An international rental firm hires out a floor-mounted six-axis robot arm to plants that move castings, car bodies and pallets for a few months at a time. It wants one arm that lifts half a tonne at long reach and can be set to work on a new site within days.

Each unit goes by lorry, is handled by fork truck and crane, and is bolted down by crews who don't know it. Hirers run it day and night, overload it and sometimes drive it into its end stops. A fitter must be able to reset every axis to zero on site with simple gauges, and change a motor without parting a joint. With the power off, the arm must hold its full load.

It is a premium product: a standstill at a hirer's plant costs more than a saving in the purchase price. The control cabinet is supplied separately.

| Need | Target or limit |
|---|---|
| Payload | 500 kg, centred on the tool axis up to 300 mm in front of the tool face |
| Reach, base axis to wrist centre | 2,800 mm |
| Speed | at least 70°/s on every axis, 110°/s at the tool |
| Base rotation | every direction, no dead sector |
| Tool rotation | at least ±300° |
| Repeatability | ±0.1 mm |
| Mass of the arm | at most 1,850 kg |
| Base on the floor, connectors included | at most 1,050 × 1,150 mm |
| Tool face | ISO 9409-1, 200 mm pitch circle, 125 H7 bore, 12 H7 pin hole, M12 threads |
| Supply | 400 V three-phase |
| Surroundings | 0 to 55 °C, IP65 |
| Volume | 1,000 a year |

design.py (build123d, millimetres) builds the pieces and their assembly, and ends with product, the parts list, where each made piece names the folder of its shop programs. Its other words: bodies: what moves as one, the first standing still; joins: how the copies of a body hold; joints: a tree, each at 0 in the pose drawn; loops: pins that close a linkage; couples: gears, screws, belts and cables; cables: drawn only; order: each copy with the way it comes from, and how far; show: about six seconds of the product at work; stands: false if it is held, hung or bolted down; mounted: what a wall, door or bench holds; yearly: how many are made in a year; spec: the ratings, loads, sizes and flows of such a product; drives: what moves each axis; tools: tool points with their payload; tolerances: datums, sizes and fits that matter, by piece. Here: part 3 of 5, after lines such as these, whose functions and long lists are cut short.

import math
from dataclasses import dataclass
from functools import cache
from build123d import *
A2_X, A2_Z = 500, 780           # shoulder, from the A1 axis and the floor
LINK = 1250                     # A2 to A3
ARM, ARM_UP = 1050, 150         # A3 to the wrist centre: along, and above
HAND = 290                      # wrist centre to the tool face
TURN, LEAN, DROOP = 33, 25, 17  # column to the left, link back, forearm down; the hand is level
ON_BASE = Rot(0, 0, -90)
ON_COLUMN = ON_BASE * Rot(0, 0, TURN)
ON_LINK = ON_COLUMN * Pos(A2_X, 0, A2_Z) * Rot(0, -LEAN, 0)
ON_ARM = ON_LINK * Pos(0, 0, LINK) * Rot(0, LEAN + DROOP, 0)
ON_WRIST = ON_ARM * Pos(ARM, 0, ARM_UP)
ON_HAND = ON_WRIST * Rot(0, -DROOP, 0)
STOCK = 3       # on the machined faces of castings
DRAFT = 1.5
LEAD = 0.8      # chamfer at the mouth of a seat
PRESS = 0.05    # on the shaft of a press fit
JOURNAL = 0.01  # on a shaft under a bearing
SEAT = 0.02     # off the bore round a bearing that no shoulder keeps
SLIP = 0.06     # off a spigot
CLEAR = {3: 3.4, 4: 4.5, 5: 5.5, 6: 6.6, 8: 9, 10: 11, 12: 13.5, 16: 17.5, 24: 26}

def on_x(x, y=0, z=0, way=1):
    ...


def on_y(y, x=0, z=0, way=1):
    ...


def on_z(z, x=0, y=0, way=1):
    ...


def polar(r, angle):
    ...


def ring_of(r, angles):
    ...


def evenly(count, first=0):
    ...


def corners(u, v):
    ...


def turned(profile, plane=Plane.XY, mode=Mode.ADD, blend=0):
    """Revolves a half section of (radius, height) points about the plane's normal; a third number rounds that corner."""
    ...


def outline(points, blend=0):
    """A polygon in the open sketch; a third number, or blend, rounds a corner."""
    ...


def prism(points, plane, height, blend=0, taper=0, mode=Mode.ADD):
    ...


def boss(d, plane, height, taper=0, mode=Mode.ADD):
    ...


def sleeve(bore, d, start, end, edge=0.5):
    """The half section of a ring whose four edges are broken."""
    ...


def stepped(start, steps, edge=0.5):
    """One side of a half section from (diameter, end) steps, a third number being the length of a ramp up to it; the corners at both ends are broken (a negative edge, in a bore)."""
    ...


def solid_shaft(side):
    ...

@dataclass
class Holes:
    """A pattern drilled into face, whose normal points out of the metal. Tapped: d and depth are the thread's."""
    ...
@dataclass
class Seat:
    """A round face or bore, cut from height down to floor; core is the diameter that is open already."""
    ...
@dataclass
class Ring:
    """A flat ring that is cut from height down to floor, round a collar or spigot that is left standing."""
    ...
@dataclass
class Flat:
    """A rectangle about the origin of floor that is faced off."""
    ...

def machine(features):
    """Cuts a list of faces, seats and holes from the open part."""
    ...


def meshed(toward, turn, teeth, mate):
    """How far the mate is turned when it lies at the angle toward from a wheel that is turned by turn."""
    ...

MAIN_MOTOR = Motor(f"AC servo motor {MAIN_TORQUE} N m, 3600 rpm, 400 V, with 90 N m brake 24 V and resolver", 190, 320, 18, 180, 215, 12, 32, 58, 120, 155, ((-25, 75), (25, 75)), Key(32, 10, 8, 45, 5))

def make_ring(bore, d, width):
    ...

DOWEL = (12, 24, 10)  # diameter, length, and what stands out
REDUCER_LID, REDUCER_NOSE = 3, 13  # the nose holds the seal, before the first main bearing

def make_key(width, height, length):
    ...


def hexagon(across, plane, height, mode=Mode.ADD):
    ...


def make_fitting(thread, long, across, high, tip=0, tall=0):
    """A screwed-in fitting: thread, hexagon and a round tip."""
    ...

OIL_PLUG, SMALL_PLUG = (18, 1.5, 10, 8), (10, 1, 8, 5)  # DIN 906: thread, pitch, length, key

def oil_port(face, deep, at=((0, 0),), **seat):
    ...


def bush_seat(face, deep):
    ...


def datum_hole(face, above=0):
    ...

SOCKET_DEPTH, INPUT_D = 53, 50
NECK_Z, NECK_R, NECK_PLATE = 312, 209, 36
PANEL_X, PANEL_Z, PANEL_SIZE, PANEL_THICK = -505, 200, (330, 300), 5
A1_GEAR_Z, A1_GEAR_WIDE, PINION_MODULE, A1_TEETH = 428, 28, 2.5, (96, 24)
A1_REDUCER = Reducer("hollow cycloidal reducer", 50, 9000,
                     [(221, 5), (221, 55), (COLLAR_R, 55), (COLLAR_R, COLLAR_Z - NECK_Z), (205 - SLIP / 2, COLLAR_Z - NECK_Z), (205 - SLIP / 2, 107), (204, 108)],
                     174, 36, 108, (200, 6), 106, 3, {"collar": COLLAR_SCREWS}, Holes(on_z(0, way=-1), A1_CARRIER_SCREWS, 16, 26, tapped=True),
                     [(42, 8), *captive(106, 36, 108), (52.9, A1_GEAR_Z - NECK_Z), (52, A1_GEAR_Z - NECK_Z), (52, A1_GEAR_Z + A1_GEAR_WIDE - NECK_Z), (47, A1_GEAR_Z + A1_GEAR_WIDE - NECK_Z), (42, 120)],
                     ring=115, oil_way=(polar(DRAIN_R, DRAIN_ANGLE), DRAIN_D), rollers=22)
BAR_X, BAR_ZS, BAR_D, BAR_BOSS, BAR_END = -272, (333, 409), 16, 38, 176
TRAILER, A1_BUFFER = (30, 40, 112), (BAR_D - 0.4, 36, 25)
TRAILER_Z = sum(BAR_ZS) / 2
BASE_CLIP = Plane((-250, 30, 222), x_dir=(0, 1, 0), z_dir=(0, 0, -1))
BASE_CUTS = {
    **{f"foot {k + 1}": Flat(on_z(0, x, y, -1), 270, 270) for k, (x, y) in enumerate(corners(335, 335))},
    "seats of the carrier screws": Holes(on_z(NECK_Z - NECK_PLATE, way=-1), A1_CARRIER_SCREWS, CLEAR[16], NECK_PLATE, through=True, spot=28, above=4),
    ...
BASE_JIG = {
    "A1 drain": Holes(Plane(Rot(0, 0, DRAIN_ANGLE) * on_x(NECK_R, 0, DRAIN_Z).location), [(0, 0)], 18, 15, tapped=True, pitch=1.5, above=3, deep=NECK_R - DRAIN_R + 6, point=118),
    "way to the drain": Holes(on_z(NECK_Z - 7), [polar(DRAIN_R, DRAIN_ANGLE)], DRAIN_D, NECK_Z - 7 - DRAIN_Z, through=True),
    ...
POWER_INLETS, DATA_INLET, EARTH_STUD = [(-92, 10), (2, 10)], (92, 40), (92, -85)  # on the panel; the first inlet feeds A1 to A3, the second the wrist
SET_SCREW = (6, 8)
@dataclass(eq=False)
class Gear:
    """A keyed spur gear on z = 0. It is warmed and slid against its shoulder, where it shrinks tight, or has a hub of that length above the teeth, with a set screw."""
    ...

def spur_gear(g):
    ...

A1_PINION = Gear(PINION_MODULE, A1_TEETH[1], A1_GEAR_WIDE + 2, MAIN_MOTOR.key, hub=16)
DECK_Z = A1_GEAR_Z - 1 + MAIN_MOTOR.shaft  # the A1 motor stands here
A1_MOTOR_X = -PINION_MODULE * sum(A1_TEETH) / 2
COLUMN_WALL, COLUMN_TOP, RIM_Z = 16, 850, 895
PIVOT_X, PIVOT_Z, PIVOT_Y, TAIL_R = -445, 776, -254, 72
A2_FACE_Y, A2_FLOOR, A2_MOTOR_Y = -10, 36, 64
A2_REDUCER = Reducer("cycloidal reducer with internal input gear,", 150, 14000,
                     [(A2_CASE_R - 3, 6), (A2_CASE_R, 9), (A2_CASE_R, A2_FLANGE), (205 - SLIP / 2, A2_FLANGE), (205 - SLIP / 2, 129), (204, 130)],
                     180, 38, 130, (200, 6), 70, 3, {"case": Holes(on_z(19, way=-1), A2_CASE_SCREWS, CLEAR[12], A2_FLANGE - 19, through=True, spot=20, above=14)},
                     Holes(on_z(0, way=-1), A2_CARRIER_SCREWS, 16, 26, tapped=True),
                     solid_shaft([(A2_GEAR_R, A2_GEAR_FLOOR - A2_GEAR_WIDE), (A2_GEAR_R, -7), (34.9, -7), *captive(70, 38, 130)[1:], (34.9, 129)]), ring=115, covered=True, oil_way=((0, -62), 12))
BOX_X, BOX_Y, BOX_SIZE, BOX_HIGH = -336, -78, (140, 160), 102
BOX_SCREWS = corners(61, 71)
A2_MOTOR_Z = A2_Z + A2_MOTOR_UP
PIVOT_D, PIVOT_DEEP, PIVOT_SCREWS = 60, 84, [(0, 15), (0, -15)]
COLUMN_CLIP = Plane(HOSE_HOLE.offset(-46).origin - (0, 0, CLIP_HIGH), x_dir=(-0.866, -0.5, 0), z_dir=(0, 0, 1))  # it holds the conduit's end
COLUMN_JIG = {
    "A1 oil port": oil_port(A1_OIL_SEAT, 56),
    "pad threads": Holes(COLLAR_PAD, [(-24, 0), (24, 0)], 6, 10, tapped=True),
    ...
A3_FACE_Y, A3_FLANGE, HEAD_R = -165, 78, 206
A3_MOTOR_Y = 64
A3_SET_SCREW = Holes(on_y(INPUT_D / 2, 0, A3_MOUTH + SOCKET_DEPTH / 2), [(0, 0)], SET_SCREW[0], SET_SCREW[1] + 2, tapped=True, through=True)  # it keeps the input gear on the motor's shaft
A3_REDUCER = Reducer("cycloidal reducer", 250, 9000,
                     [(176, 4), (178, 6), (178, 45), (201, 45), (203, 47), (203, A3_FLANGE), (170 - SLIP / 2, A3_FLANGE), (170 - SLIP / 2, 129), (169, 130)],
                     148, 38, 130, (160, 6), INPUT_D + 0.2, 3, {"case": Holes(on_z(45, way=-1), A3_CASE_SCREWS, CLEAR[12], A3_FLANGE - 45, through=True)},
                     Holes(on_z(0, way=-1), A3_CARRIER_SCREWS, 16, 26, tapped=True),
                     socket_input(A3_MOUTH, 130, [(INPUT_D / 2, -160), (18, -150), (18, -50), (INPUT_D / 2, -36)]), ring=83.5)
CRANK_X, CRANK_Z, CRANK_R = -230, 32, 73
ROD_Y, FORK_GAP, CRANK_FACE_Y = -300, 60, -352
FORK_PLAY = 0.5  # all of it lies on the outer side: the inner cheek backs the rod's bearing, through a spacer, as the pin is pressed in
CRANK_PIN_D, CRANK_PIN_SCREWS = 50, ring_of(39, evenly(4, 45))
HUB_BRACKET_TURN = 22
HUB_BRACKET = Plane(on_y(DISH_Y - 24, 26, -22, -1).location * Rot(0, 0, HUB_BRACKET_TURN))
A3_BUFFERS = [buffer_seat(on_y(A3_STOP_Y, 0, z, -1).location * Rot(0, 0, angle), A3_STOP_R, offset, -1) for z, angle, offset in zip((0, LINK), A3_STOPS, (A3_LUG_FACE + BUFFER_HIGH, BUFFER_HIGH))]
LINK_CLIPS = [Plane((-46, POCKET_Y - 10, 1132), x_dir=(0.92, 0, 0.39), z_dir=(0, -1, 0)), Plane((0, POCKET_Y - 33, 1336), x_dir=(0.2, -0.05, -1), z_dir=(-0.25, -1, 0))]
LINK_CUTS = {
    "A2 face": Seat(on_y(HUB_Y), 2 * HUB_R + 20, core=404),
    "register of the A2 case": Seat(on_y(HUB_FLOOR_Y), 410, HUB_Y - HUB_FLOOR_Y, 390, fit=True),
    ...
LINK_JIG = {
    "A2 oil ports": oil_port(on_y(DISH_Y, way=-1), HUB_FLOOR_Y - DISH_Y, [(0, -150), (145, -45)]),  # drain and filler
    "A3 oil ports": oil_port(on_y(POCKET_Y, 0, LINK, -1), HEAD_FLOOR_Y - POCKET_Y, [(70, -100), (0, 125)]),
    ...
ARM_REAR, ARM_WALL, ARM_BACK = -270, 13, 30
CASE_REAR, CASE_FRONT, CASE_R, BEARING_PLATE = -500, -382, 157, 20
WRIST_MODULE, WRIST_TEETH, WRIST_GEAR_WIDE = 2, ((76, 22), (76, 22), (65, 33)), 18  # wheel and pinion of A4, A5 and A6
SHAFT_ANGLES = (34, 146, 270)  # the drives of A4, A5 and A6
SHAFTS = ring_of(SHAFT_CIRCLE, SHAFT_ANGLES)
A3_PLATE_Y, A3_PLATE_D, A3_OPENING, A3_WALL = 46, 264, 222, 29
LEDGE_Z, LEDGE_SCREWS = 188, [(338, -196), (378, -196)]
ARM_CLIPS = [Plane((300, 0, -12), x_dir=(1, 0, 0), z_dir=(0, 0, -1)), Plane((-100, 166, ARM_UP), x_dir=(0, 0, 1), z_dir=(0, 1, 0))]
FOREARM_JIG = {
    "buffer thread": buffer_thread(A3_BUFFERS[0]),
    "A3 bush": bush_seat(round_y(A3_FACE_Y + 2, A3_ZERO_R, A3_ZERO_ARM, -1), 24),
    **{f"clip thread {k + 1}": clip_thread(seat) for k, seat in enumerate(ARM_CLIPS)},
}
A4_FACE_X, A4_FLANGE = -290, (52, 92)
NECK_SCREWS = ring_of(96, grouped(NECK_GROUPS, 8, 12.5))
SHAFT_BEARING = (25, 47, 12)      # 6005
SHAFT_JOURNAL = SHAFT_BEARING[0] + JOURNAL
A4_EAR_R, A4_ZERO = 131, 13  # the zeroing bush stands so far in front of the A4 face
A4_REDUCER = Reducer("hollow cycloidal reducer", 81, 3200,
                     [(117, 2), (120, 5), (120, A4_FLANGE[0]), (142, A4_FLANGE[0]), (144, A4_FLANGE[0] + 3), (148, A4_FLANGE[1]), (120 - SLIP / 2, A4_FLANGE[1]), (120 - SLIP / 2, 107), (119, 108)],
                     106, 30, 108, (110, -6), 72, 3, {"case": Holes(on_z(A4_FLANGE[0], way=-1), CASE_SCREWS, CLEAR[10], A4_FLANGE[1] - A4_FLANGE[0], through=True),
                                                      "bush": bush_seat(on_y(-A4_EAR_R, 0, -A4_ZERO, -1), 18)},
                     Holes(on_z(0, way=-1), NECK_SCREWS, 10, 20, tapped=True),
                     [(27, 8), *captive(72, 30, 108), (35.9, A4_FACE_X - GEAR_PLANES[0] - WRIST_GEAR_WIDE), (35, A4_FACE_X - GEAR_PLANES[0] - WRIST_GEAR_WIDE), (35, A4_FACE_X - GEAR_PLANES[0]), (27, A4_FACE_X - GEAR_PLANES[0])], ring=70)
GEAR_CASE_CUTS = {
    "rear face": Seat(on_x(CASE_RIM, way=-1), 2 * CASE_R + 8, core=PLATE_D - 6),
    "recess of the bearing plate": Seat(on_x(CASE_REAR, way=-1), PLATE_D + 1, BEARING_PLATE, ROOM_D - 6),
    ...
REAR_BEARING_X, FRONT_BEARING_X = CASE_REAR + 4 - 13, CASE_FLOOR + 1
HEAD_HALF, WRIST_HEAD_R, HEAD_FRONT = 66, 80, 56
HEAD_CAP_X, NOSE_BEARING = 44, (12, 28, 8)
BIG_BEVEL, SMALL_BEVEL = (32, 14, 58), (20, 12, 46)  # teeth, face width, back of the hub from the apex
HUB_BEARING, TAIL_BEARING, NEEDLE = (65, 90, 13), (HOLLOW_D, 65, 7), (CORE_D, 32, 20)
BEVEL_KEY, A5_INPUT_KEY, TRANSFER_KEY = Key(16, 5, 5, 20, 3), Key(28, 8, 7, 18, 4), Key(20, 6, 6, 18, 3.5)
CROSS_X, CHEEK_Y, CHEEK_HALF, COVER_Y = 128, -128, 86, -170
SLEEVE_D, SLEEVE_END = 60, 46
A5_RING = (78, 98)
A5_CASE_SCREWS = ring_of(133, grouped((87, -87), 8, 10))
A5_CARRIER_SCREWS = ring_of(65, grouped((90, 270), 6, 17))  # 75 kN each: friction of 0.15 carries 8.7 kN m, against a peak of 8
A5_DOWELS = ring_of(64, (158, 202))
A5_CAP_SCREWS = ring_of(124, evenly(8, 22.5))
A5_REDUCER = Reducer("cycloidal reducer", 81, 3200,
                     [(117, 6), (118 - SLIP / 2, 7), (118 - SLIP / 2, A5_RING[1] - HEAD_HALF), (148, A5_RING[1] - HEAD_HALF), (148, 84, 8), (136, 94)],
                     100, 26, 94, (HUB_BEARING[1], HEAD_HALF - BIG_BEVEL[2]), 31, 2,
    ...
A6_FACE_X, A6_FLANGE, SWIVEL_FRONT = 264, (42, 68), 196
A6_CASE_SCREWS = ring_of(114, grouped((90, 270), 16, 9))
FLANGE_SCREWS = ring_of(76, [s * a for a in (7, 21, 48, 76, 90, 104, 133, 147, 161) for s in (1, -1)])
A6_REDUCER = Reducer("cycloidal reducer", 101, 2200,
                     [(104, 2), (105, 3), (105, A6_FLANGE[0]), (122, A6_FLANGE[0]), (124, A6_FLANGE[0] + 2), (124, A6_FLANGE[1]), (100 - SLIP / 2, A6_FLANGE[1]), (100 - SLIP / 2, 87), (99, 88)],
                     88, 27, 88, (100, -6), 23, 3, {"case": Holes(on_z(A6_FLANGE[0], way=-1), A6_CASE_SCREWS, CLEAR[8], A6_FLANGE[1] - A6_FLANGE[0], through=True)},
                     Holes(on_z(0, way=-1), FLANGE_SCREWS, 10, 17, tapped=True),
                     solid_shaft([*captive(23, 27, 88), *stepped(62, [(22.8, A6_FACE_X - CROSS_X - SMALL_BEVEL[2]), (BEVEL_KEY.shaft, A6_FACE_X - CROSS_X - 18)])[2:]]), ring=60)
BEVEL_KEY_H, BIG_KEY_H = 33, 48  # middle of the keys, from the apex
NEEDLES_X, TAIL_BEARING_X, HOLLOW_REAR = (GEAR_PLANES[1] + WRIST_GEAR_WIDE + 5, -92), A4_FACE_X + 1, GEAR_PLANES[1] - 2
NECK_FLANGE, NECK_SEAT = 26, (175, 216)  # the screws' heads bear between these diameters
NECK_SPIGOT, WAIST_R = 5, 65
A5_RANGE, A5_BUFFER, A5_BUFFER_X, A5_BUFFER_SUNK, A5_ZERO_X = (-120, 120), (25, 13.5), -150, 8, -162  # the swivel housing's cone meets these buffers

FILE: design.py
WRIST_BODY_CUTS = {
    "end of the spigot": Seat(on_x(A4_FACE_X - NECK_SPIGOT, way=-1), A4_REDUCER.spigot[0] + 10, core=56),
    "A4 face": Ring(on_x(A4_FACE_X, way=-1), A4_REDUCER.spigot[0] - SLIP, 224, NECK_SPIGOT, spigot=True),
    "seat of the rear bearing": Seat(on_x(TAIL_BEARING_X + TAIL_BEARING[2], way=-1), TAIL_BEARING[1], TAIL_BEARING[2] + 1 + NECK_SPIGOT, 56, fit=True),
    "front face": Flat(on_x(HEAD_FRONT), 150, 140),
    "bore of the bevel gears": Seat(on_x(-BIG_BEVEL[2]), HUB_BEARING[1], HEAD_FRONT + BIG_BEVEL[2], 76, fit=True),
    "screw holes": Holes(on_x(A4_FACE_X + NECK_FLANGE), NECK_SCREWS, CLEAR[10], NECK_FLANGE, through=True, far=True),
    "A5 face": Seat(on_y(HEAD_HALF), 2 * WRIST_HEAD_R + 8, core=84),
    "seat of the A5 bevel's bearing": Seat(on_y(0), HUB_BEARING[1], HEAD_HALF, 84, fit=True),
    "A5 threads": Holes(on_y(HEAD_HALF), A5_CARRIER_SCREWS, 12, 24, tapped=True),
    "A5 dowel holes": Holes(on_y(HEAD_HALF), A5_DOWELS, DOWEL[0], DOWEL[1] - DOWEL[2], reamed=True),
    "sleeve face": Seat(on_y(-HEAD_HALF, way=-1), 2 * WRIST_HEAD_R + 8, core=54),
    "sleeve bore": Seat(on_y(-30, way=-1), SLEEVE_D, HEAD_HALF - 30, 54, fit=True),
}
WRIST_BODY_JIG = {
    **{f"buffer seat {k + 1}": Holes(on_z(s * WAIST_R, A5_BUFFER_X, 0, s), [(0, 0)], A5_BUFFER[0], A5_BUFFER_SUNK, above=2, point=118) for k, s in enumerate((1, -1))},
    "A4 datum": datum_hole(on_z(107, A4_FACE_X + A4_ZERO), 2),
    "A5 datum": datum_hole(on_y(WAIST_R, A5_ZERO_X), 2),
}


@cache
def wrist_body_casting():
    with BuildPart() as body:
        turned([(0, A4_FACE_X - STOCK), (NECK_SEAT[1] / 2, A4_FACE_X - STOCK), (107, A4_FACE_X + NECK_FLANGE + 2), (82, A4_FACE_X + NECK_FLANGE + 2, 5), (79, -225, 80), (WAIST_R, -165, 120), (WAIST_R, -20), (0, -20)], on_x(0))
        boss(A4_REDUCER.spigot[0] + 2 * STOCK, on_x(A4_FACE_X, way=-1), NECK_SPIGOT + STOCK, DRAFT)
        with BuildSketch(on_y(-HEAD_HALF - STOCK)):
            Circle(WRIST_HEAD_R)
            with Locations((HEAD_FRONT + STOCK + 50, 0)):
                Rectangle(100, 200, mode=Mode.SUBTRACT)
        extrude(amount=2 * (HEAD_HALF + STOCK))
        turned([(0, -300), (29, -300), (29, -268, 6), (62, -256, 10), (60, -225, 60), (46, -150, 100), (46, -90, 10), (39, -80), (39, -BIG_BEVEL[2] + STOCK), (42, -BIG_BEVEL[2] + STOCK), (42, 70), (0, 70)], on_x(0), Mode.SUBTRACT)
        turned([(0, -80), (27, -80), (27, 3), (41.5, 3), (41.5, 80), (0, 80)], on_y(0), Mode.SUBTRACT)
    return body.part


def make_wrist_body():
    with BuildPart() as body:
        add(wrist_body_casting())
        turned([(r / 2, A4_FACE_X + NECK_FLANGE + x) for r, x in ((NECK_SEAT[0], 0), (NECK_SEAT[1], 0), (NECK_SEAT[1], 4), (NECK_SEAT[0], 4))], on_x(0), Mode.SUBTRACT)
        machine(WRIST_BODY_CUTS | WRIST_BODY_JIG)
    return body.part


@cache
def make_a5_buffer():
    with BuildPart() as buffer:
        turned(solid_shaft(stepped(0, [(A5_BUFFER[0] + 0.4, A5_BUFFER[1])], 1)))
    return buffer.part


HEAD_CAP_SECTION = [*stepped(HEAD_CAP_X, [(HUB_BEARING[1] + PRESS, HEAD_FRONT)], LEAD), (0, HEAD_FRONT), (0, HEAD_CAP_X + 9), (11, HEAD_CAP_X + 9), (11, HEAD_CAP_X + NOSE_BEARING[2]),
                    (NOSE_BEARING[1] / 2, HEAD_CAP_X + NOSE_BEARING[2]), (NOSE_BEARING[1] / 2, HEAD_CAP_X + 0.5), (NOSE_BEARING[1] / 2 + 0.5, HEAD_CAP_X)]


def make_head_cap():
    with BuildPart() as cap:
        turned(HEAD_CAP_SECTION)
    return cap.part


SLEEVE_SEAT = SHAFT_BEARING[1] + 0.03  # it closes by as much when the sleeve is pressed in
SLEEVE_SECTION = stepped(SLEEVE_END, [(SLEEVE_D + PRESS, HEAD_HALF), (HUB_BEARING[0] + JOURNAL, -CHEEK_Y)], LEAD) + stepped(
    SLEEVE_END, [(SLEEVE_SEAT, SLEEVE_END + SHAFT_BEARING[2]), (41, -CHEEK_Y - SHAFT_BEARING[2]), (SHAFT_BEARING[1], -CHEEK_Y)], -0.5)[::-1]


@cache
def make_bearing_sleeve():
    with BuildPart() as bush:
        turned(SLEEVE_SECTION)
    return bush.part


# Two equal spur gears under the cover carry A6 past the A5 axis
TRANSFER_GEAR, TRANSFER_H = Gear(2, CROSS_X // 2, 12, TRANSFER_KEY, hub=12), 2 - CHEEK_Y
CROSS_SECTION = solid_shaft(stepped(18, [(BEVEL_KEY.shaft, SMALL_BEVEL[2]), (SHAFT_JOURNAL, TRANSFER_H), (TRANSFER_KEY.shaft, TRANSFER_H + 23)]))
CROSS_KEYS = [(BEVEL_KEY, BEVEL_KEY_H), (TRANSFER_KEY, TRANSFER_H + 12)]


@cache
def make_cross_shaft():
    with BuildPart() as shaft:
        turned(CROSS_SECTION)
        for key, h in CROSS_KEYS:
            key.slot(h)
    return shaft.part


def make_transfer_gear():
    return spur_gear(TRANSFER_GEAR)


COVER_SCREWS = [(x, s * z) for x, z in ((-10, 76), (62, 76), (134, 76), (190, 46)) for s in (1, -1)] + [(-62, 46), (-62, -46)]
CHEEK_FLOOR = -100

SWIVEL_CUTS = {
    "cover face": Flat(on_y(CHEEK_Y, 64, 0, -1), 330, 196),
    "seat of the A5 support bearing": Seat(on_y(-72, way=-1), HUB_BEARING[1], -72 - CHEEK_FLOOR + 1, 70, fit=True),
    "way of the sleeve": Seat(on_y(-HEAD_HALF, CROSS_X, 0, -1), HUB_BEARING[0] + 1, -HEAD_HALF - CHEEK_FLOOR + 2, 54),
    "sleeve bore": Seat(on_y(-40, CROSS_X, 0, -1), SLEEVE_D, HEAD_HALF - 40, 54, fit=True),
    "cover threads": Holes(on_y(CHEEK_Y, way=-1), COVER_SCREWS, 6, 14, tapped=True),
    "A5 case holes": Holes(on_y(A5_RING[0], way=-1), A5_CASE_SCREWS, CLEAR[10], A5_RING[1] - A5_RING[0], through=True, spot=18, above=4, far=True),
    "A5 face": Seat(on_y(A5_RING[1]), 300, 18, 230),
    "register of the A5 case": Seat(on_y(70), 236, A5_RING[1] - 70, 230, fit=True),
    "A6 face": Seat(on_x(SWIVEL_FRONT), 252, 22, 194),
    "register of the A6 case": Seat(on_x(SWIVEL_FRONT - 22), 200, 22, 180, fit=True),
    "oil port": oil_port(on_y(124, 175), 36),
    "A6 threads": Holes(on_x(SWIVEL_FRONT), A6_CASE_SCREWS, 8, 16, tapped=True),
}
SWIVEL_JIG = {
    "A5 bush": bush_seat(on_y(A5_RING[1] - 2, A5_ZERO_X), A5_RING[1] - A5_RING[0]),
    "A6 datum": datum_hole(on_z(-123, 168, 0, -1), 2),  # for a gauge that is pinned to the tool flange
}


def cheek_outline(inset=0):
    front = 214 - inset
    outline([(-82 + inset, inset - CHEEK_HALF, 62 - inset), (front - 40, inset - CHEEK_HALF, 50 - inset), (front, -44, 20), (front, 44, 20), (front - 40, CHEEK_HALF - inset, 50 - inset), (-82 + inset, CHEEK_HALF - inset, 62 - inset)])


@cache
def swivel_casting():
    with BuildPart() as swivel:
        turned([(0, 102), (34, 102), (118, 154), (123, 164), (124, SWIVEL_FRONT + STOCK), (0, SWIVEL_FRONT + STOCK)], on_x(0))
        with BuildSketch(on_y(-HEAD_HALF - 3, way=-1)):
            cheek_outline()
        extrude(amount=-CHEEK_Y - HEAD_HALF - 3 + STOCK)
        turned([(0, -80), (42, -80), (42, 44, 14), (0, 44)], on_y(0, CROSS_X))
        turned([(115, A5_RING[0] - 2), (148, A5_RING[0] - 2), (148, A5_RING[1] + STOCK), (115, A5_RING[1] + STOCK)], on_y(0))
        prism([(-140, -24), (A5_ZERO_X - 12, -12, 6), (A5_ZERO_X - 12, 12, 6), (-140, 24)], on_y(A5_RING[0] - 2), A5_RING[1] - A5_RING[0])  # ear of the A5 zeroing bush
        with BuildSketch(on_y(70)):  # gusset between the ring and the barrel
            outline([(96, -88), (182, -64), (182, 64), (96, 88)])
            Circle(120, mode=Mode.SUBTRACT)
        extrude(amount=A5_RING[1] - 70 + 1)
        with BuildPart(mode=Mode.PRIVATE) as room:
            turned([(0, 116), (26, 116), (90, 156, 8), (91, SWIVEL_FRONT - 19), (97, SWIVEL_FRONT - 19), (97, 230), (0, 230)], on_x(0))
            boss(82, on_y(-43, CROSS_X, 0, -1), 70, mode=Mode.SUBTRACT)
            boss(58, on_y(-41, CROSS_X), 70)
        add(room.part, mode=Mode.SUBTRACT)
        boss(250, on_x(SWIVEL_FRONT + STOCK + 0.5), 30, mode=Mode.SUBTRACT)
        with BuildSketch(on_y(CHEEK_FLOOR, CROSS_X / 2 - 4, 0, -1)):
            SlotCenterToCenter(CROSS_X - 22, 116)
        extrude(amount=40, taper=-2, mode=Mode.SUBTRACT)
        boss(70, on_y(-110), 50, mode=Mode.SUBTRACT)
        boss(54, on_y(-110, CROSS_X), 75, mode=Mode.SUBTRACT)
    return swivel.part


def make_swivel_housing():
    with BuildPart() as swivel:
        add(swivel_casting())
        machine(SWIVEL_CUTS | SWIVEL_JIG)
    return swivel.part


COVER_HIGH = CHEEK_Y - COVER_Y
COVER_CUTS = {"joint face": Flat(on_z(0, 64, way=-1), 330, 196),
              "screw holes": Holes(on_z(24), COVER_SCREWS, CLEAR[6], 24, through=True, spot=12, above=COVER_HIGH - 24)}


@cache
def cover_casting():
    with BuildPart() as cover:
        with BuildSketch(on_z(-STOCK)):
            cheek_outline()
        extrude(amount=COVER_HIGH + STOCK, taper=2)
        prism([(-95, -5), (95, -5), (95, 28), (30, COVER_HIGH - 0.5), (-30, COVER_HIGH - 0.5), (-95, 28)], on_x(-100), 330, mode=Mode.INTERSECT)
        with BuildSketch(on_z(-4, CROSS_X / 2)):
            SlotCenterToCenter(CROSS_X, TRANSFER_GEAR.tip + 8)
        extrude(amount=TRANSFER_GEAR.width + TRANSFER_GEAR.hub + 8, taper=4, mode=Mode.SUBTRACT)
    return cover.part


def make_wrist_cover():
    with BuildPart() as cover:
        add(cover_casting())
        machine(COVER_CUTS)
    return cover.part


A5_CAP_SECTION = [(0, REDUCER_LID + 0.5), (A5_REDUCER.race + 4, REDUCER_LID + 0.5), (A5_REDUCER.race + 4, 0), (134, 0), (134, 6), (130, 10), (0, 10)]
A5_CAP_HOLES = {"screw holes": Holes(on_z(4.5), A5_CAP_SCREWS, CLEAR[5], 4.5, through=True, spot=10, above=5.5),
                "oil port": Holes(on_z(10), [polar(88, 90)], SMALL_PLUG[0], 9.5 - REDUCER_LID, tapped=True, through=True, pitch=SMALL_PLUG[1])}  # turned up to fill, down to drain


def make_a5_cap():
    with BuildPart() as cap:
        turned(A5_CAP_SECTION)
        machine(A5_CAP_HOLES)
    return cap.part


# The tool face is ISO 9409-1-200-11-M12: pitch circle 200, centring bore 125 H7, pin hole 12 H7.
FLANGE_D, FLANGE_HIGH, TOOL_CIRCLE, TOOL_BORE, FLANGE_GROOVE = 250, HAND - A6_FACE_X, 200, 125, (134, 170, 11)
FLANGE_SECTION = [*solid_shaft(stepped(-5, [(A6_REDUCER.spigot[0] - SLIP, 0), (FLANGE_D, FLANGE_HIGH)], 1))[:-1],
                  *stepped(7, [(TOOL_BORE, FLANGE_HIGH)], -LEAD)[:1:-1], (TOOL_BORE / 2, 7), (0, 7)]
FLANGE_HOLES = {"tool threads": Holes(on_z(FLANGE_HIGH), ring_of(TOOL_CIRCLE / 2, evenly(12, 90)[1:]), 12, 18, tapped=True),
                "pin hole": Holes(on_z(FLANGE_HIGH), ring_of(TOOL_CIRCLE / 2, [90]), 12, 14, reamed=True),
                "groove of the screws' heads": Ring(on_z(FLANGE_HIGH - FLANGE_GROOVE[2]), *FLANGE_GROOVE),
                "screw holes": Holes(on_z(FLANGE_HIGH - FLANGE_GROOVE[2]), FLANGE_SCREWS, CLEAR[10], FLANGE_HIGH - FLANGE_GROOVE[2], through=True)}


def make_tool_flange():
    with BuildPart() as flange:
        turned(FLANGE_SECTION)
        machine(FLANGE_HOLES)
    return flange.part


# ================================================================ counterbalance (drawn about its rear pivot, X along the cylinder)
# Oil on the rod's side, 2099 mm2, against 2.85 l of nitrogen, filled to 175 bar with the link upright: 231 bar and 10.5 kN m with it level, 251 bar at full stroke.
# A fast full stroke at 55 C reaches 375 bar and 78 kN; all that holds oil is rated for 400 bar, where the safety valve opens.
# A2 is left 13.2 kN m at the most, of the 23.4 that the arm asks with 500 kg at 350 from the flange; its brake holds all of that, should the oil be lost.
CRANK = (ON_COLUMN.inverse() * ON_LINK * Pos(CRANK_X, ROD_Y, CRANK_Z)).position
SPAN = math.hypot(CRANK.X - PIVOT_X, CRANK.Z - PIVOT_Z)  # between the two pins, as it stands
ON_CYLINDER = ON_COLUMN * Pos(PIVOT_X, ROD_Y, PIVOT_Z) * Rot(0, -math.degrees(math.atan2(CRANK.Z - PIVOT_Z, CRANK.X - PIVOT_X)), 0)
ON_ROD = ON_CYLINDER * Pos(SPAN, 0, 0)
EYE_D, EYE_WIDE, EYE_FLAT, EYE_BEARING = 148, 86, 62, (60, 95, 46)
BARREL_D, BARREL_BORE, BARREL_START, BARREL_END = 76, 63, 60, 542
GLAND_THREAD, GLAND_START, GLAND_END, GLAND_D, ROD_D = (68, 1.5, 18), 500, BARREL_END + 10, 65, 36
PISTON_X, PISTON_LONG, ROD_THREAD, ROD_SHOULDER = -648, 46, (27, 2), -88  # from the rod's eye
MANIFOLD_X, MANIFOLD_THICK, MANIFOLD_R, POST = 482, 50, 54, (-170, 138, 46)
ACCUMULATORS = [(112, -1), (-114, -1), (-140, 1)]  # height on the manifold, and the way it points
ROD_EYE_R, ROD_EYE_WIDE, ROD_BEARING = 56, 50, (CRANK_PIN_D, 80, 40)

EYE_SECTION = stepped(-EYE_WIDE / 2, [(EYE_D, EYE_WIDE / 2)], 2) + stepped(-EYE_WIDE / 2, [(EYE_BEARING[1] - 9, -EYE_BEARING[2] / 2), (EYE_BEARING[1] - SEAT, EYE_WIDE / 2)], -LEAD)[::-1]
EYE_CUTS = {"flat": Flat(on_x(EYE_FLAT), 110, 110, 13),
            "seat of the barrel": Seat(on_x(BARREL_START), BARREL_D + 0.2, EYE_FLAT - BARREL_START),
            "breather thread": Holes(on_y(46, 51), [(0, 0)], 8, 9, tapped=True, pitch=1, spot=16, above=16, deep=26),
            "nipple thread": Holes(on_y(EYE_D / 2 - 1), [(0, 0)], 6, 8, tapped=True, through=True, spot=12, above=2, deep=(EYE_D - EYE_BEARING[1]) / 2),
            "vent": Holes(on_x(BARREL_START, 22), [(0, 0)], 4, 8)}


def make_cylinder_eye():
    with BuildPart() as eye:
        turned(EYE_SECTION)
        machine(EYE_CUTS)
    return eye.part


# Ramps of 15 degrees lead the seals in, and the bore is opened at the oil holes, so that the piston's seal passes clear of them.
BARREL_BORES = [(BARREL_BORE + 1, BARREL_START + 20), (BARREL_BORE, MANIFOLD_X - 8, 2), (GLAND_D, BARREL_END - GLAND_THREAD[2] - 7, 4), (GLAND_THREAD[0] - GLAND_THREAD[1], BARREL_END - GLAND_THREAD[2] - 4, 3),
                (GLAND_THREAD[0] + 0.6, BARREL_END - GLAND_THREAD[2]), (GLAND_THREAD[0], BARREL_END)]
BARREL_SECTION = stepped(BARREL_START, [(BARREL_D, BARREL_END)]) + stepped(BARREL_START, BARREL_BORES, -0.3)[::-1]
BARREL_HOLES = {f"oil hole {k + 1}": Holes(on_x(way * BARREL_D / 2, 0, MANIFOLD_X, way), [(0, 0)], 8, 10, through=True) for k, way in enumerate((1, -1))}


def make_cylinder_barrel():
    with BuildPart() as barrel:
        turned(BARREL_SECTION)
        machine(BARREL_HOLES)
    return barrel.part


MANIFOLD_CUTS = {
    "bore": Seat(on_z(-1), BARREL_D + 0.2, MANIFOLD_THICK + 1, fit=True),
    **{f"gallery {k + 1}": Holes(on_x(end - math.copysign(2, end), 0, MANIFOLD_THICK / 2, math.copysign(1, end)), [(0, 0)], 14, 15, tapped=True, through=True, pitch=1.5, spot=24, above=4, deep=abs(end) - 34)
       for k, end in enumerate(POST[:2])},
    **{f"accumulator port {k + 1}": Holes(on_z(MANIFOLD_THICK * (way > 0), z, 0, way), [(0, 0)], 18, 16, tapped=True, pitch=1.5, deep=26) for k, (z, way) in enumerate(ACCUMULATORS)},
    "port of the safety valve": Holes(on_z(MANIFOLD_THICK, 80), [(0, 0)], 14, 15, tapped=True, pitch=1.5, deep=26),
}


def manifold_outline():
    with BuildSketch(mode=Mode.PRIVATE) as plan:
        Circle(MANIFOLD_R)
        with Locations(((POST[0] + POST[1]) / 2, 0)):
            Rectangle(POST[1] - POST[0], POST[2])
        fillet(vertices(), 8)
    return plan.sketch


def make_manifold():
    with BuildPart() as manifold:
        extrude(manifold_outline(), MANIFOLD_THICK)
        machine(MANIFOLD_CUTS)
    return manifold.part


@cache
def make_accumulator():
    with BuildPart() as bottle:
        with BuildSketch(Plane.XZ):
            with BuildLine():
                Spline((20, 24), (53, 46), (66, 86), (66, 112), (55, 152), (17, 176), tangents=((1, 0.35), (-1, 0.3)))
                Polyline((17, 176), (17, 196), (14, 199), (0, 199), (0, -14), (9, -14), (9, 0), (15, 0), (15, 22), (20, 24))
            make_face()
        revolve(axis=Axis.Z)
        hexagon(36, on_z(2), 17)
    return bottle.part


ROD_SEAL, PISTON_SEAL, GLAND_SEAL = (ROD_D, 46, 8), (52, BARREL_BORE, 4.2), (60, 2.5)  # the piston's groove is to ISO 7425-1
GLAND_SECTION = [*stepped(GLAND_START, [(GLAND_D - SLIP, GLAND_START + 6), (GLAND_SEAL[0] + 1, GLAND_START + 9.5), (GLAND_D - SLIP, BARREL_END - GLAND_THREAD[2]), (GLAND_THREAD[0], BARREL_END - 3),
                                          (GLAND_THREAD[0] - 3, BARREL_END), (BARREL_D, GLAND_END)]),
                 *stepped(GLAND_START, [(ROD_SEAL[1], GLAND_START + ROD_SEAL[2] + 1), (ROD_D + 0.08, GLAND_END)], -0.5)[::-1]]
GLAND_HOLES = {"holes for the pin spanner": Holes(on_z(GLAND_END), ring_of(28, (90, 270)), 6, 6)}


def make_gland():
    with BuildPart() as gland:
        turned(GLAND_SECTION)
        machine(GLAND_HOLES)
    return gland.part


PISTON_GROOVE, PISTON_BOSS, ROD_IN_PISTON = 22, (48, 10), 27
PISTON_SECTION = solid_shaft(stepped(0, [(BARREL_BORE - 0.1, PISTON_GROOVE), (PISTON_SEAL[0], PISTON_GROOVE + PISTON_SEAL[2]), (BARREL_BORE - 0.1, PISTON_LONG - PISTON_BOSS[1]), (PISTON_BOSS[0], PISTON_LONG)], 1))
PISTON_HOLES = {"rod thread": Holes(on_z(PISTON_LONG), [(0, 0)], ROD_THREAD[0], ROD_IN_PISTON + 3, tapped=True, pitch=ROD_THREAD[1]),  # blind, so that no oil gets past the seal
                "holes for the pin spanner": Holes(on_z(0, way=-1), ring_of(21, (90, 270)), 6, 6)}


def make_piston():
    with BuildPart() as piston:
        turned(PISTON_SECTION)
        machine(PISTON_HOLES)
    return piston.part


# Both threads are made up with thread lock. Their reliefs are round, to DIN 76: 175 MPa at 78 kN.
ROD_RELIEF, ROD_FOOT = (23.8, 5, 1.5), PISTON_X + PISTON_LONG
ROD_ENDS = [(ROD_FOOT - ROD_RELIEF[1], ROD_FOOT - ROD_IN_PISTON), (ROD_SHOULDER + ROD_RELIEF[1], ROD_SHOULDER + 28)]
ROD_STEPS = [(ROD_THREAD[0], ROD_ENDS[0][0]), (ROD_RELIEF[0], ROD_FOOT), (ROD_D, ROD_SHOULDER - 5), (ROD_D - 2.5, ROD_SHOULDER, 5), (ROD_RELIEF[0], ROD_ENDS[1][0]), (ROD_THREAD[0], ROD_ENDS[1][1])]
ROD_SECTION = [(*p, ROD_RELIEF[2]) if p[0] == ROD_RELIEF[0] / 2 else p for p in solid_shaft(stepped(ROD_ENDS[0][1], ROD_STEPS, 1.2))]


def make_piston_rod():
    with BuildPart() as rod:
        turned(ROD_SECTION)
    return rod.part


ROD_EYE_LIP = (ROD_EYE_WIDE - ROD_BEARING[2]) / 2
ROD_EYE_CUTS = {"bore": Seat(on_z(-1), ROD_BEARING[1] - 8, ROD_EYE_WIDE + 1),
                "bearing seat": Seat(on_z(ROD_EYE_LIP), ROD_BEARING[1] - SEAT, ROD_EYE_WIDE - ROD_EYE_LIP, ROD_BEARING[1] - 8, fit=True),
                "rod thread": Holes(on_x(ROD_SHOULDER, 0, ROD_EYE_WIDE / 2, -1), [(0, 0)], ROD_THREAD[0], 31, tapped=True, pitch=ROD_THREAD[1], spot=40, above=3)}


def rod_eye_outline():
    with BuildSketch(mode=Mode.PRIVATE) as plan:
        Circle(ROD_EYE_R)
        outline([(0, -23), (0, 23), (ROD_SHOULDER - 2, 23), (ROD_SHOULDER - 2, -23)])
        fillet(vertices().filter_by(lambda v: v.X > ROD_SHOULDER), 20)
        fillet(vertices().group_by(Axis.X)[0], 3)
    return plan.sketch


def make_rod_eye():
    with BuildPart() as eye:
        extrude(rod_eye_outline(), ROD_EYE_WIDE)
        machine(ROD_EYE_CUTS)
    return eye.part


BELLOWS_START, BELLOWS_END = MANIFOLD_X + MANIFOLD_THICK / 2 + 2, 620


def make_bellows():  # its front cuff wipes the rod, so that it keeps its length
    folds = [p for k, r in enumerate((57, 55, 53, 51, 49, 47)) for p in ((r, BELLOWS_START + 23 + 13 * k), (r - 12, BELLOWS_START + 29.5 + 13 * k))]
    outside = [(BARREL_D / 2 + 4, BELLOWS_START), (BARREL_D / 2 + 4, BELLOWS_START + 16), *folds, (ROD_D / 2 + 4, BELLOWS_END - 10), (ROD_D / 2 + 4, BELLOWS_END)]
    inside = [(BARREL_D / 2 - 0.02, BELLOWS_START), (BARREL_D / 2 - 0.02, GLAND_END + 1), *[(r - 4, x) for r, x in folds[4:]], (ROD_D / 2, BELLOWS_END - 12), (ROD_D / 2, BELLOWS_END)]
    with BuildPart() as bellows:
        turned([(*p, 1.5) if p in folds else p for p in outside] + inside[::-1])
    return bellows.part


def make_hose_clip():
    with BuildPart() as clip:
        turned(sleeve(BARREL_D + 8, BARREL_D + 9.6, 0, 9, 0.2))
        boss(9, on_y(-12, BARREL_D / 2 + 8.6, 4.5), 24)
    return clip.part


def make_piston_seal():  # as it is before the barrel squeezes it
    return make_ring(PISTON_SEAL[0], PISTON_SEAL[1] + 1.4, PISTON_SEAL[2] - 0.2)


# Two long screws draw cap, pin, inner ring and spacer against the column.
PIVOT_END = PIVOT_Y - ROD_Y + EYE_WIDE / 2 + 1
SPACER_LONG = PIVOT_Y - ROD_Y - EYE_BEARING[2] / 2
PIVOT_PIN_SECTION = solid_shaft(stepped(1 - PIVOT_DEEP, [(PIVOT_D - 0.03, SPACER_LONG), (PIVOT_D + JOURNAL, SPACER_LONG + EYE_BEARING[2], 1), (PIVOT_D + 9, PIVOT_END)], 1.5))
SPACER_SECTION = sleeve(PIVOT_D + 0.2, PIVOT_D + 10, 0, SPACER_LONG)
PIVOT_PIN_HOLES = {f"screw holes, {end} half": Holes(face, PIVOT_SCREWS, CLEAR[10], (PIVOT_END + PIVOT_DEEP + 1) / 2, through=True) for end, face in (("outer", on_z(PIVOT_END)), ("inner", on_z(1 - PIVOT_DEEP, way=-1)))}


def make_pivot_pin():
    with BuildPart() as pin:
        turned(PIVOT_PIN_SECTION)
        machine(PIVOT_PIN_HOLES)
    return pin.part


def make_pivot_spacer():
    with BuildPart() as spacer:
        turned(SPACER_SECTION)
    return spacer.part


PIVOT_CAP_THICK = 6


def make_pivot_cap():
    with BuildPart() as cap:
        with BuildSketch():
            Circle(EYE_D / 2 - 3)
            with Locations(*PIVOT_SCREWS):
                Circle(CLEAR[10] / 2, mode=Mode.SUBTRACT)
        extrude(amount=PIVOT_CAP_THICK)
    return cap.part


CRANK_PIN_SECTION = solid_shaft(stepped(CRANK_FACE_Y - ROD_Y - 58, [(CRANK_PIN_D + JOURNAL, 0), (100, 6)], 1.2))
CRANK_PIN_HOLES = {"screw holes": Holes(on_z(6), CRANK_PIN_SCREWS, CLEAR[8], 6, through=True)}


def make_crank_pin():
    with BuildPart() as pin:
        turned(CRANK_PIN_SECTION)
        machine(CRANK_PIN_HOLES)
    return pin.part


CRANK_SPACER_SECTION = sleeve(CRANK_PIN_D + 0.2, CRANK_PIN_D + 9, 0, (FORK_GAP - FORK_PLAY - ROD_BEARING[2]) / 2)


@cache
def make_crank_spacer():  # two keep the rod's bearing in the middle of the fork
    with BuildPart() as spacer:
        turned(CRANK_SPACER_SECTION)
    return spacer.part


# ================================================================ electronics box, brackets and conduit holders
BOX_PLATE, HOOD_WALL, HOOD_GRIP = 10, 7, 62
HOOD_HIGH = BOX_HIGH - BOX_PLATE
BOARD_SIZE, BOARD_THICK, BOARD_HOLES, BOARD_UP = (100, 120), 1.6, corners(45, 55), 40
RESOLVER_SOCKETS, DATA_SOCKET = [(x, y) for x in (-20, 20) for y in (-32, 0, 32)], (0, 44)
BOX_GLANDS = [(0, 24), (0, -24)]
BOX_SEAL, BOX_CORD, BOX_GROOVE = (BOX_SIZE[0] - 8, BOX_SIZE[1] - 8, 36), 2.5, (3, 2)  # its way, inside the screws; the groove's width and depth
BOX_PLATE_HOLES = {"gland threads": Holes(on_z(0, way=-1), BOX_GLANDS, 25, BOX_PLATE, tapped=True, through=True, pitch=1.5),
                   "standoff threads": Holes(on_z(BOX_PLATE), BOARD_HOLES, 3, 7, tapped=True),
                   "screw holes": Holes(on_z(BOX_PLATE), BOX_SCREWS, CLEAR[5], BOX_PLATE, through=True)}
HOOD_CUTS = {"joint face": Flat(on_z(0, way=-1), BOX_SIZE[0] + 24, BOX_SIZE[1] + 24),
             "screw holes": Holes(on_z(HOOD_GRIP), BOX_SCREWS, CLEAR[5], HOOD_GRIP, through=True, spot=10, above=HOOD_HIGH - HOOD_GRIP, far=True)}


def box_plate_outline():
    with BuildSketch(mode=Mode.PRIVATE) as plan:
        RectangleRounded(*BOX_SIZE, 6)
    return plan.sketch


def make_box_plate():
    (wide, long, corner), (groove, deep) = BOX_SEAL, BOX_GROOVE
    with BuildPart() as plate:
        extrude(box_plate_outline(), BOX_PLATE)
        with BuildSketch(on_z(BOX_PLATE)):
            RectangleRounded(wide + groove, long + groove, corner + groove / 2)
            RectangleRounded(wide - groove, long - groove, corner - groove / 2, mode=Mode.SUBTRACT)
        extrude(amount=-deep, mode=Mode.SUBTRACT)
        machine(BOX_PLATE_HOLES)
    return plate.part


def make_box_seal():
    with BuildSketch(mode=Mode.PRIVATE) as way:
        RectangleRounded(*BOX_SEAL)
    path = way.sketch.wire()
    with BuildPart() as seal:
        with BuildSketch(Plane(path @ 0, z_dir=path % 0)) as cord:
            Circle(BOX_CORD / 2)
        sweep(cord.sketch, path)
    return seal.part


@cache
def hood_casting():
    with BuildPart() as hood:
        extrude(on_z(-STOCK) * box_plate_outline(), HOOD_HIGH + STOCK, taper=0.5)
        with BuildSketch(on_z(-STOCK)):
            RectangleRounded(BOX_SIZE[0] - 2 * HOOD_WALL, BOX_SIZE[1] - 2 * HOOD_WALL, BOX_SEAL[2] - 3)
        extrude(amount=HOOD_HIGH + STOCK - HOOD_WALL, taper=0.5, mode=Mode.SUBTRACT)
    return hood.part


def make_box_hood():
    with BuildPart() as hood:
        add(hood_casting())
        machine(HOOD_CUTS)
    return hood.part


def make_resolver_board():
    with BuildPart() as board:
        with BuildSketch():
            Rectangle(*BOARD_SIZE)
            with Locations(*BOARD_HOLES):
                Circle(1.6, mode=Mode.SUBTRACT)
        extrude(amount=BOARD_THICK)
    return board.part


STANDOFF_HOLE = Holes(on_z(BOARD_UP), [(0, 0)], 3, 8, tapped=True)


@cache
def make_standoff():
    with BuildPart() as standoff:
        add(make_fitting(3, 6, 5.5, BOARD_UP))
        machine({"thread": STANDOFF_HOLE})
    return standoff.part


@cache
def make_cable_gland():
    with BuildPart() as gland:
        add(make_fitting(25, 8, 29, 8, 27, 16))
        boss(19, on_z(-10), 40, mode=Mode.SUBTRACT)
    return gland.part


CONDUIT_D, HOLDER_HIGH, BRACKET = 48, 50, 4
HOLDER_THREADS = Holes(on_z(0, way=-1), [(-14, 0), (14, 0)], 6, 12, tapped=True)
HUB_HOLDER, ARM_HOLDER = Pos(0, 138) * Rot(0, 0, -HUB_BRACKET_TURN), Pos(-12, -58) * Rot(180, 0, 33)  # on their brackets
HUB_BRACKET_HOLES = {CLEAR[8]: LINK_CUTS["bracket threads"].at, CLEAR[6]: [tuple((HUB_HOLDER * Pos(*p)).position)[:2] for p in HOLDER_THREADS.at]}
ARM_BRACKET_HOLES = {CLEAR[8]: [(-20, 0), (20, 0)], CLEAR[6]: [tuple((ARM_HOLDER * Pos(*p)).position)[:2] for p in HOLDER_THREADS.at]}


@cache
def make_conduit_holder():
    with BuildPart() as holder:
        turned(sleeve(CONDUIT_D + 1, CONDUIT_D + 22, -16, 16, 3), on_y(0, 0, HOLDER_HIGH))
        prism(corners(23, 13), Plane.XY, HOLDER_HIGH - CONDUIT_D / 2 - 2, 4)
        machine({"threads": HOLDER_THREADS})
    return holder.part


def flat_bracket(points, holes):
    with BuildPart() as bracket:
        with BuildSketch():
            outline(points, 8)
            for d, places in holes.items():
                with Locations(*places):
                    Circle(d / 2, mode=Mode.SUBTRACT)
        extrude(amount=BRACKET)
    return bracket.part


def make_hub_bracket():
    return flat_bracket([(-58, -16), (58, -16), (58, 12), (36, 26), (32, 156), (-32, 156), (-36, 26), (-58, 12)], HUB_BRACKET_HOLES)


def make_arm_bracket():
    return flat_bracket([(-40, 16), (-40, -70), (-4, -88), (36, -36), (36, 16)], ARM_BRACKET_HOLES)


# ================================================================ where everything stands
def at(frame, plane, turn=0):
    return frame * plane.location * Rot(0, 0, turn)


def screws(frame, holes, lift=0):
    return [frame * place * Pos(0, 0, lift) for place in holes.places()]


def key_of(key):
    return make_key(key.width, key.height, key.length)


def lay_key(place, key, z):
    return place * Pos(key.floor, 0, z)


MAIN_MOTORS = [at(ON_COLUMN, on_z(DECK_Z, A1_MOTOR_X)), at(ON_COLUMN, on_y(A2_MOTOR_Y, A2_X, A2_MOTOR_Z), 180), at(ON_ARM, on_y(A3_MOTOR_Y))]
A1_PINION_TURN = meshed(180, 0, *A1_TEETH)
MAIN_ROTORS = [place * Rot(0, 0, turn) for place, turn in zip(MAIN_MOTORS, (A1_PINION_TURN, 180, 0))]
MAIN_PINIONS = [p * Pos(0, 0, -MAIN_MOTOR.shaft) for p in MAIN_ROTORS[:2]]
PINION_SCREWS = [at(p, A1_PINION.set_screw.face) for p in MAIN_PINIONS]
PINION_TURNS = [meshed(angle, 0, *teeth) for angle, teeth in zip(SHAFT_ANGLES, WRIST_TEETH)]
WRIST_MOTORS = [at(ON_ARM, on_x(ARM_REAR, y, ARM_UP + z, -1), turn) for (y, z), turn in zip(SHAFTS, (0, 90, 0))]
WRIST_ROTORS = [at(ON_ARM, on_x(ARM_REAR, y, ARM_UP + z, -1), -turn) for (y, z), turn in zip(SHAFTS, PINION_TURNS)]
PINIONS = [at(ON_WRIST, on_x(0, y, z), turn) for (y, z), turn in zip(SHAFTS, PINION_TURNS)]
ALONG_WRIST, BACK_WRIST = at(ON_WRIST, on_x(0)), at(ON_WRIST, on_x(0, way=-1))
A5_BEVEL = at(ON_WRIST, on_y(0), 180 / BIG_BEVEL[0])
CROSS_TURN = meshed(0, 180 / SMALL_BEVEL[0] - DROOP, TRANSFER_GEAR.teeth, TRANSFER_GEAR.teeth)
CROSS_SHAFTS = [at(ON_WRIST, on_y(0, way=-1), 180 / SMALL_BEVEL[0]), at(ON_HAND, on_y(0, CROSS_X, 0, -1), CROSS_TURN)]
TRANSFER_GEARS = [p * Pos(0, 0, TRANSFER_H) for p in CROSS_SHAFTS]
TRANSFER_SCREWS = [at(p, TRANSFER_GEAR.set_screw.face) for p in TRANSFER_GEARS]
A6_TURN = meshed(0, CROSS_TURN, SMALL_BEVEL[0], SMALL_BEVEL[0])
SMALL_BEVELS = [BACK_WRIST, *CROSS_SHAFTS, at(ON_HAND, on_x(CROSS_X), A6_TURN)]
REDUCERS = [A1_REDUCER, A2_REDUCER, A3_REDUCER, A4_REDUCER, A5_REDUCER, A6_REDUCER]
CASES = [at(ON_COLUMN, on_z(NECK_Z)), at(ON_LINK, on_y(A2_FACE_Y, way=-1)), at(ON_LINK, on_y(A3_FACE_Y, 0, LINK, -1)),
         at(ON_WRIST, on_x(A4_FACE_X, way=-1)), at(ON_HAND, on_y(HEAD_HALF)), at(ON_HAND, on_x(A6_FACE_X, way=-1))]
CARRIERS = [at(ON_BASE, on_z(NECK_Z)), at(ON_COLUMN, on_y(A2_FACE_Y, A2_X, A2_Z, -1)), at(ON_ARM, on_y(A3_FACE_Y, way=-1)), CASES[3], at(ON_WRIST, on_y(HEAD_HALF)), CASES[5]]
INPUTS = [CASES[0], CARRIERS[1], CARRIERS[2], CASES[3], A5_BEVEL * Pos(0, 0, HEAD_HALF), CASES[5] * Rot(0, 0, -A6_TURN)]

INPUT_SCREW = screws(INPUTS[2], A3_SET_SCREW, SET_SCREW[1] - (INPUT_D - MAIN_MOTOR.key.shaft) / 2)[0]
PANEL = at(ON_BASE, on_x(PANEL_X, 0, PANEL_Z, -1)) * Rot(0, 0, 180)
ON_PANEL = PANEL * Pos(0, 0, PANEL_THICK)
BOX = at(ON_COLUMN, on_z(RIM_Z, BOX_X, BOX_Y))
A3_PLATE_AT, PIVOT, CRANK_PIN = at(ON_ARM, on_y(A3_PLATE_Y)), at(ON_COLUMN, on_y(PIVOT_Y, PIVOT_X, PIVOT_Z, -1)), at(ON_LINK, on_y(CRANK_FACE_Y, CRANK_X, CRANK_Z, -1))
BEARING_PLATE_AT, COVER, A5_CAP, FLANGE = ALONG_WRIST * Pos(0, 0, CASE_REAR - BEARING_PLATE), at(ON_HAND, on_y(CHEEK_Y, way=-1)), CASES[4] * Pos(0, 0, A5_REDUCER.length), at(ON_HAND, on_x(A6_FACE_X))
EYE, ALONG_CYLINDER, ALONG_ROD = at(ON_CYLINDER, on_y(0, way=-1)), at(ON_CYLINDER, on_x(0), 90), at(ON_ROD, on_x(0))
MANIFOLD = ALONG_CYLINDER * Pos(0, 0, MANIFOLD_X - MANIFOLD_THICK / 2)
HUB_BRACKET_AT, ARM_BRACKET_AT = at(ON_LINK, HUB_BRACKET), ON_ARM * Pos((LEDGE_SCREWS[0][0] + LEDGE_SCREWS[1][0]) / 2, LEDGE_SCREWS[0][1], LEDGE_Z)
HOLDERS = [HUB_BRACKET_AT * HUB_HOLDER * Pos(0, 0, BRACKET), ARM_BRACKET_AT * ARM_HOLDER]
SHAFT_BEARINGS = [*[p * Pos(0, 0, x) for x in (FRONT_BEARING_X, REAR_BEARING_X) for p in PINIONS], ALONG_WRIST * Pos(0, 0, REAR_BEARING_X)]
CROSS_BEARINGS = [p * Pos(0, 0, h) for p in CROSS_SHAFTS for h in (SLEEVE_END, -CHEEK_Y - SHAFT_BEARING[2])]
HUB_BEARINGS = [p * Pos(0, 0, BIG_BEVEL[2] - HUB_BEARING[2]) for p in (BACK_WRIST, A5_BEVEL)] + [CROSS_SHAFTS[0] * Pos(0, 0, 83)]
NOSE_BEARING_AT = ALONG_WRIST * Pos(0, 0, HEAD_CAP_X)
ANCHOR_SEATS = [*screws(ON_BASE, BASE_CUTS["anchor holes"]), *screws(ON_BASE, BASE_CUTS["locating pin holes"])]
OIL_PLUGS = [p for frame, port in ((ON_COLUMN, COLUMN_JIG["A1 oil port"]), (ON_LINK, LINK_JIG["A2 oil ports"]), (ON_LINK, LINK_JIG["A3 oil ports"]),
                                   (ON_WRIST, GEAR_CASE_CUTS["filler"]), (ON_WRIST, GEAR_CASE_CUTS["drain"]), (ON_HAND, SWIVEL_CUTS["oil port"])) for p in screws(frame, port, -2.5)]
BASE_PLUGS = [p for port in ("A1 drain", "left ends of the stop bars", "right ends of the stop bars") for p in screws(ON_BASE, BASE_JIG[port], -2.5)]
A5_PLUG = screws(A5_CAP, A5_CAP_HOLES["oil port"])[0]
STOP_BARS, TRAILER_AT = [at(ON_BASE, on_y(0, BAR_X, z)) for z in BAR_ZS], at(ON_BASE, on_y(-TRAILER[1] / 2, BAR_X, TRAILER_Z))
A3_BUFFERS_AT, A5_BUFFERS_AT = [at(*p) for p in zip((ON_ARM, ON_LINK), A3_BUFFERS)], [screws(ON_WRIST, WRIST_BODY_JIG[f"buffer seat {k}"], -A5_BUFFER_SUNK)[0] for k in (1, 2)]
BUSHES = [at(frame, seat.face) for frame, seat in ((ON_COLUMN, COLUMN_JIG["A1 bush"]), (ON_COLUMN, COLUMN_JIG["A2 bush"]), (ON_ARM, FOREARM_JIG["A3 bush"]),
                                                   (CASES[3], A4_REDUCER.case_holes["bush"]), (ON_HAND, SWIVEL_JIG["A5 bush"]))]
CLIPS = [at(ON_BASE, BASE_CLIP), at(ON_COLUMN, COLUMN_CLIP), *(at(ON_LINK, seat) for seat in LINK_CLIPS), *(at(ON_ARM, seat) for seat in ARM_CLIPS)]
INLETS = [ON_PANEL * Pos(*p) for p in POWER_INLETS]
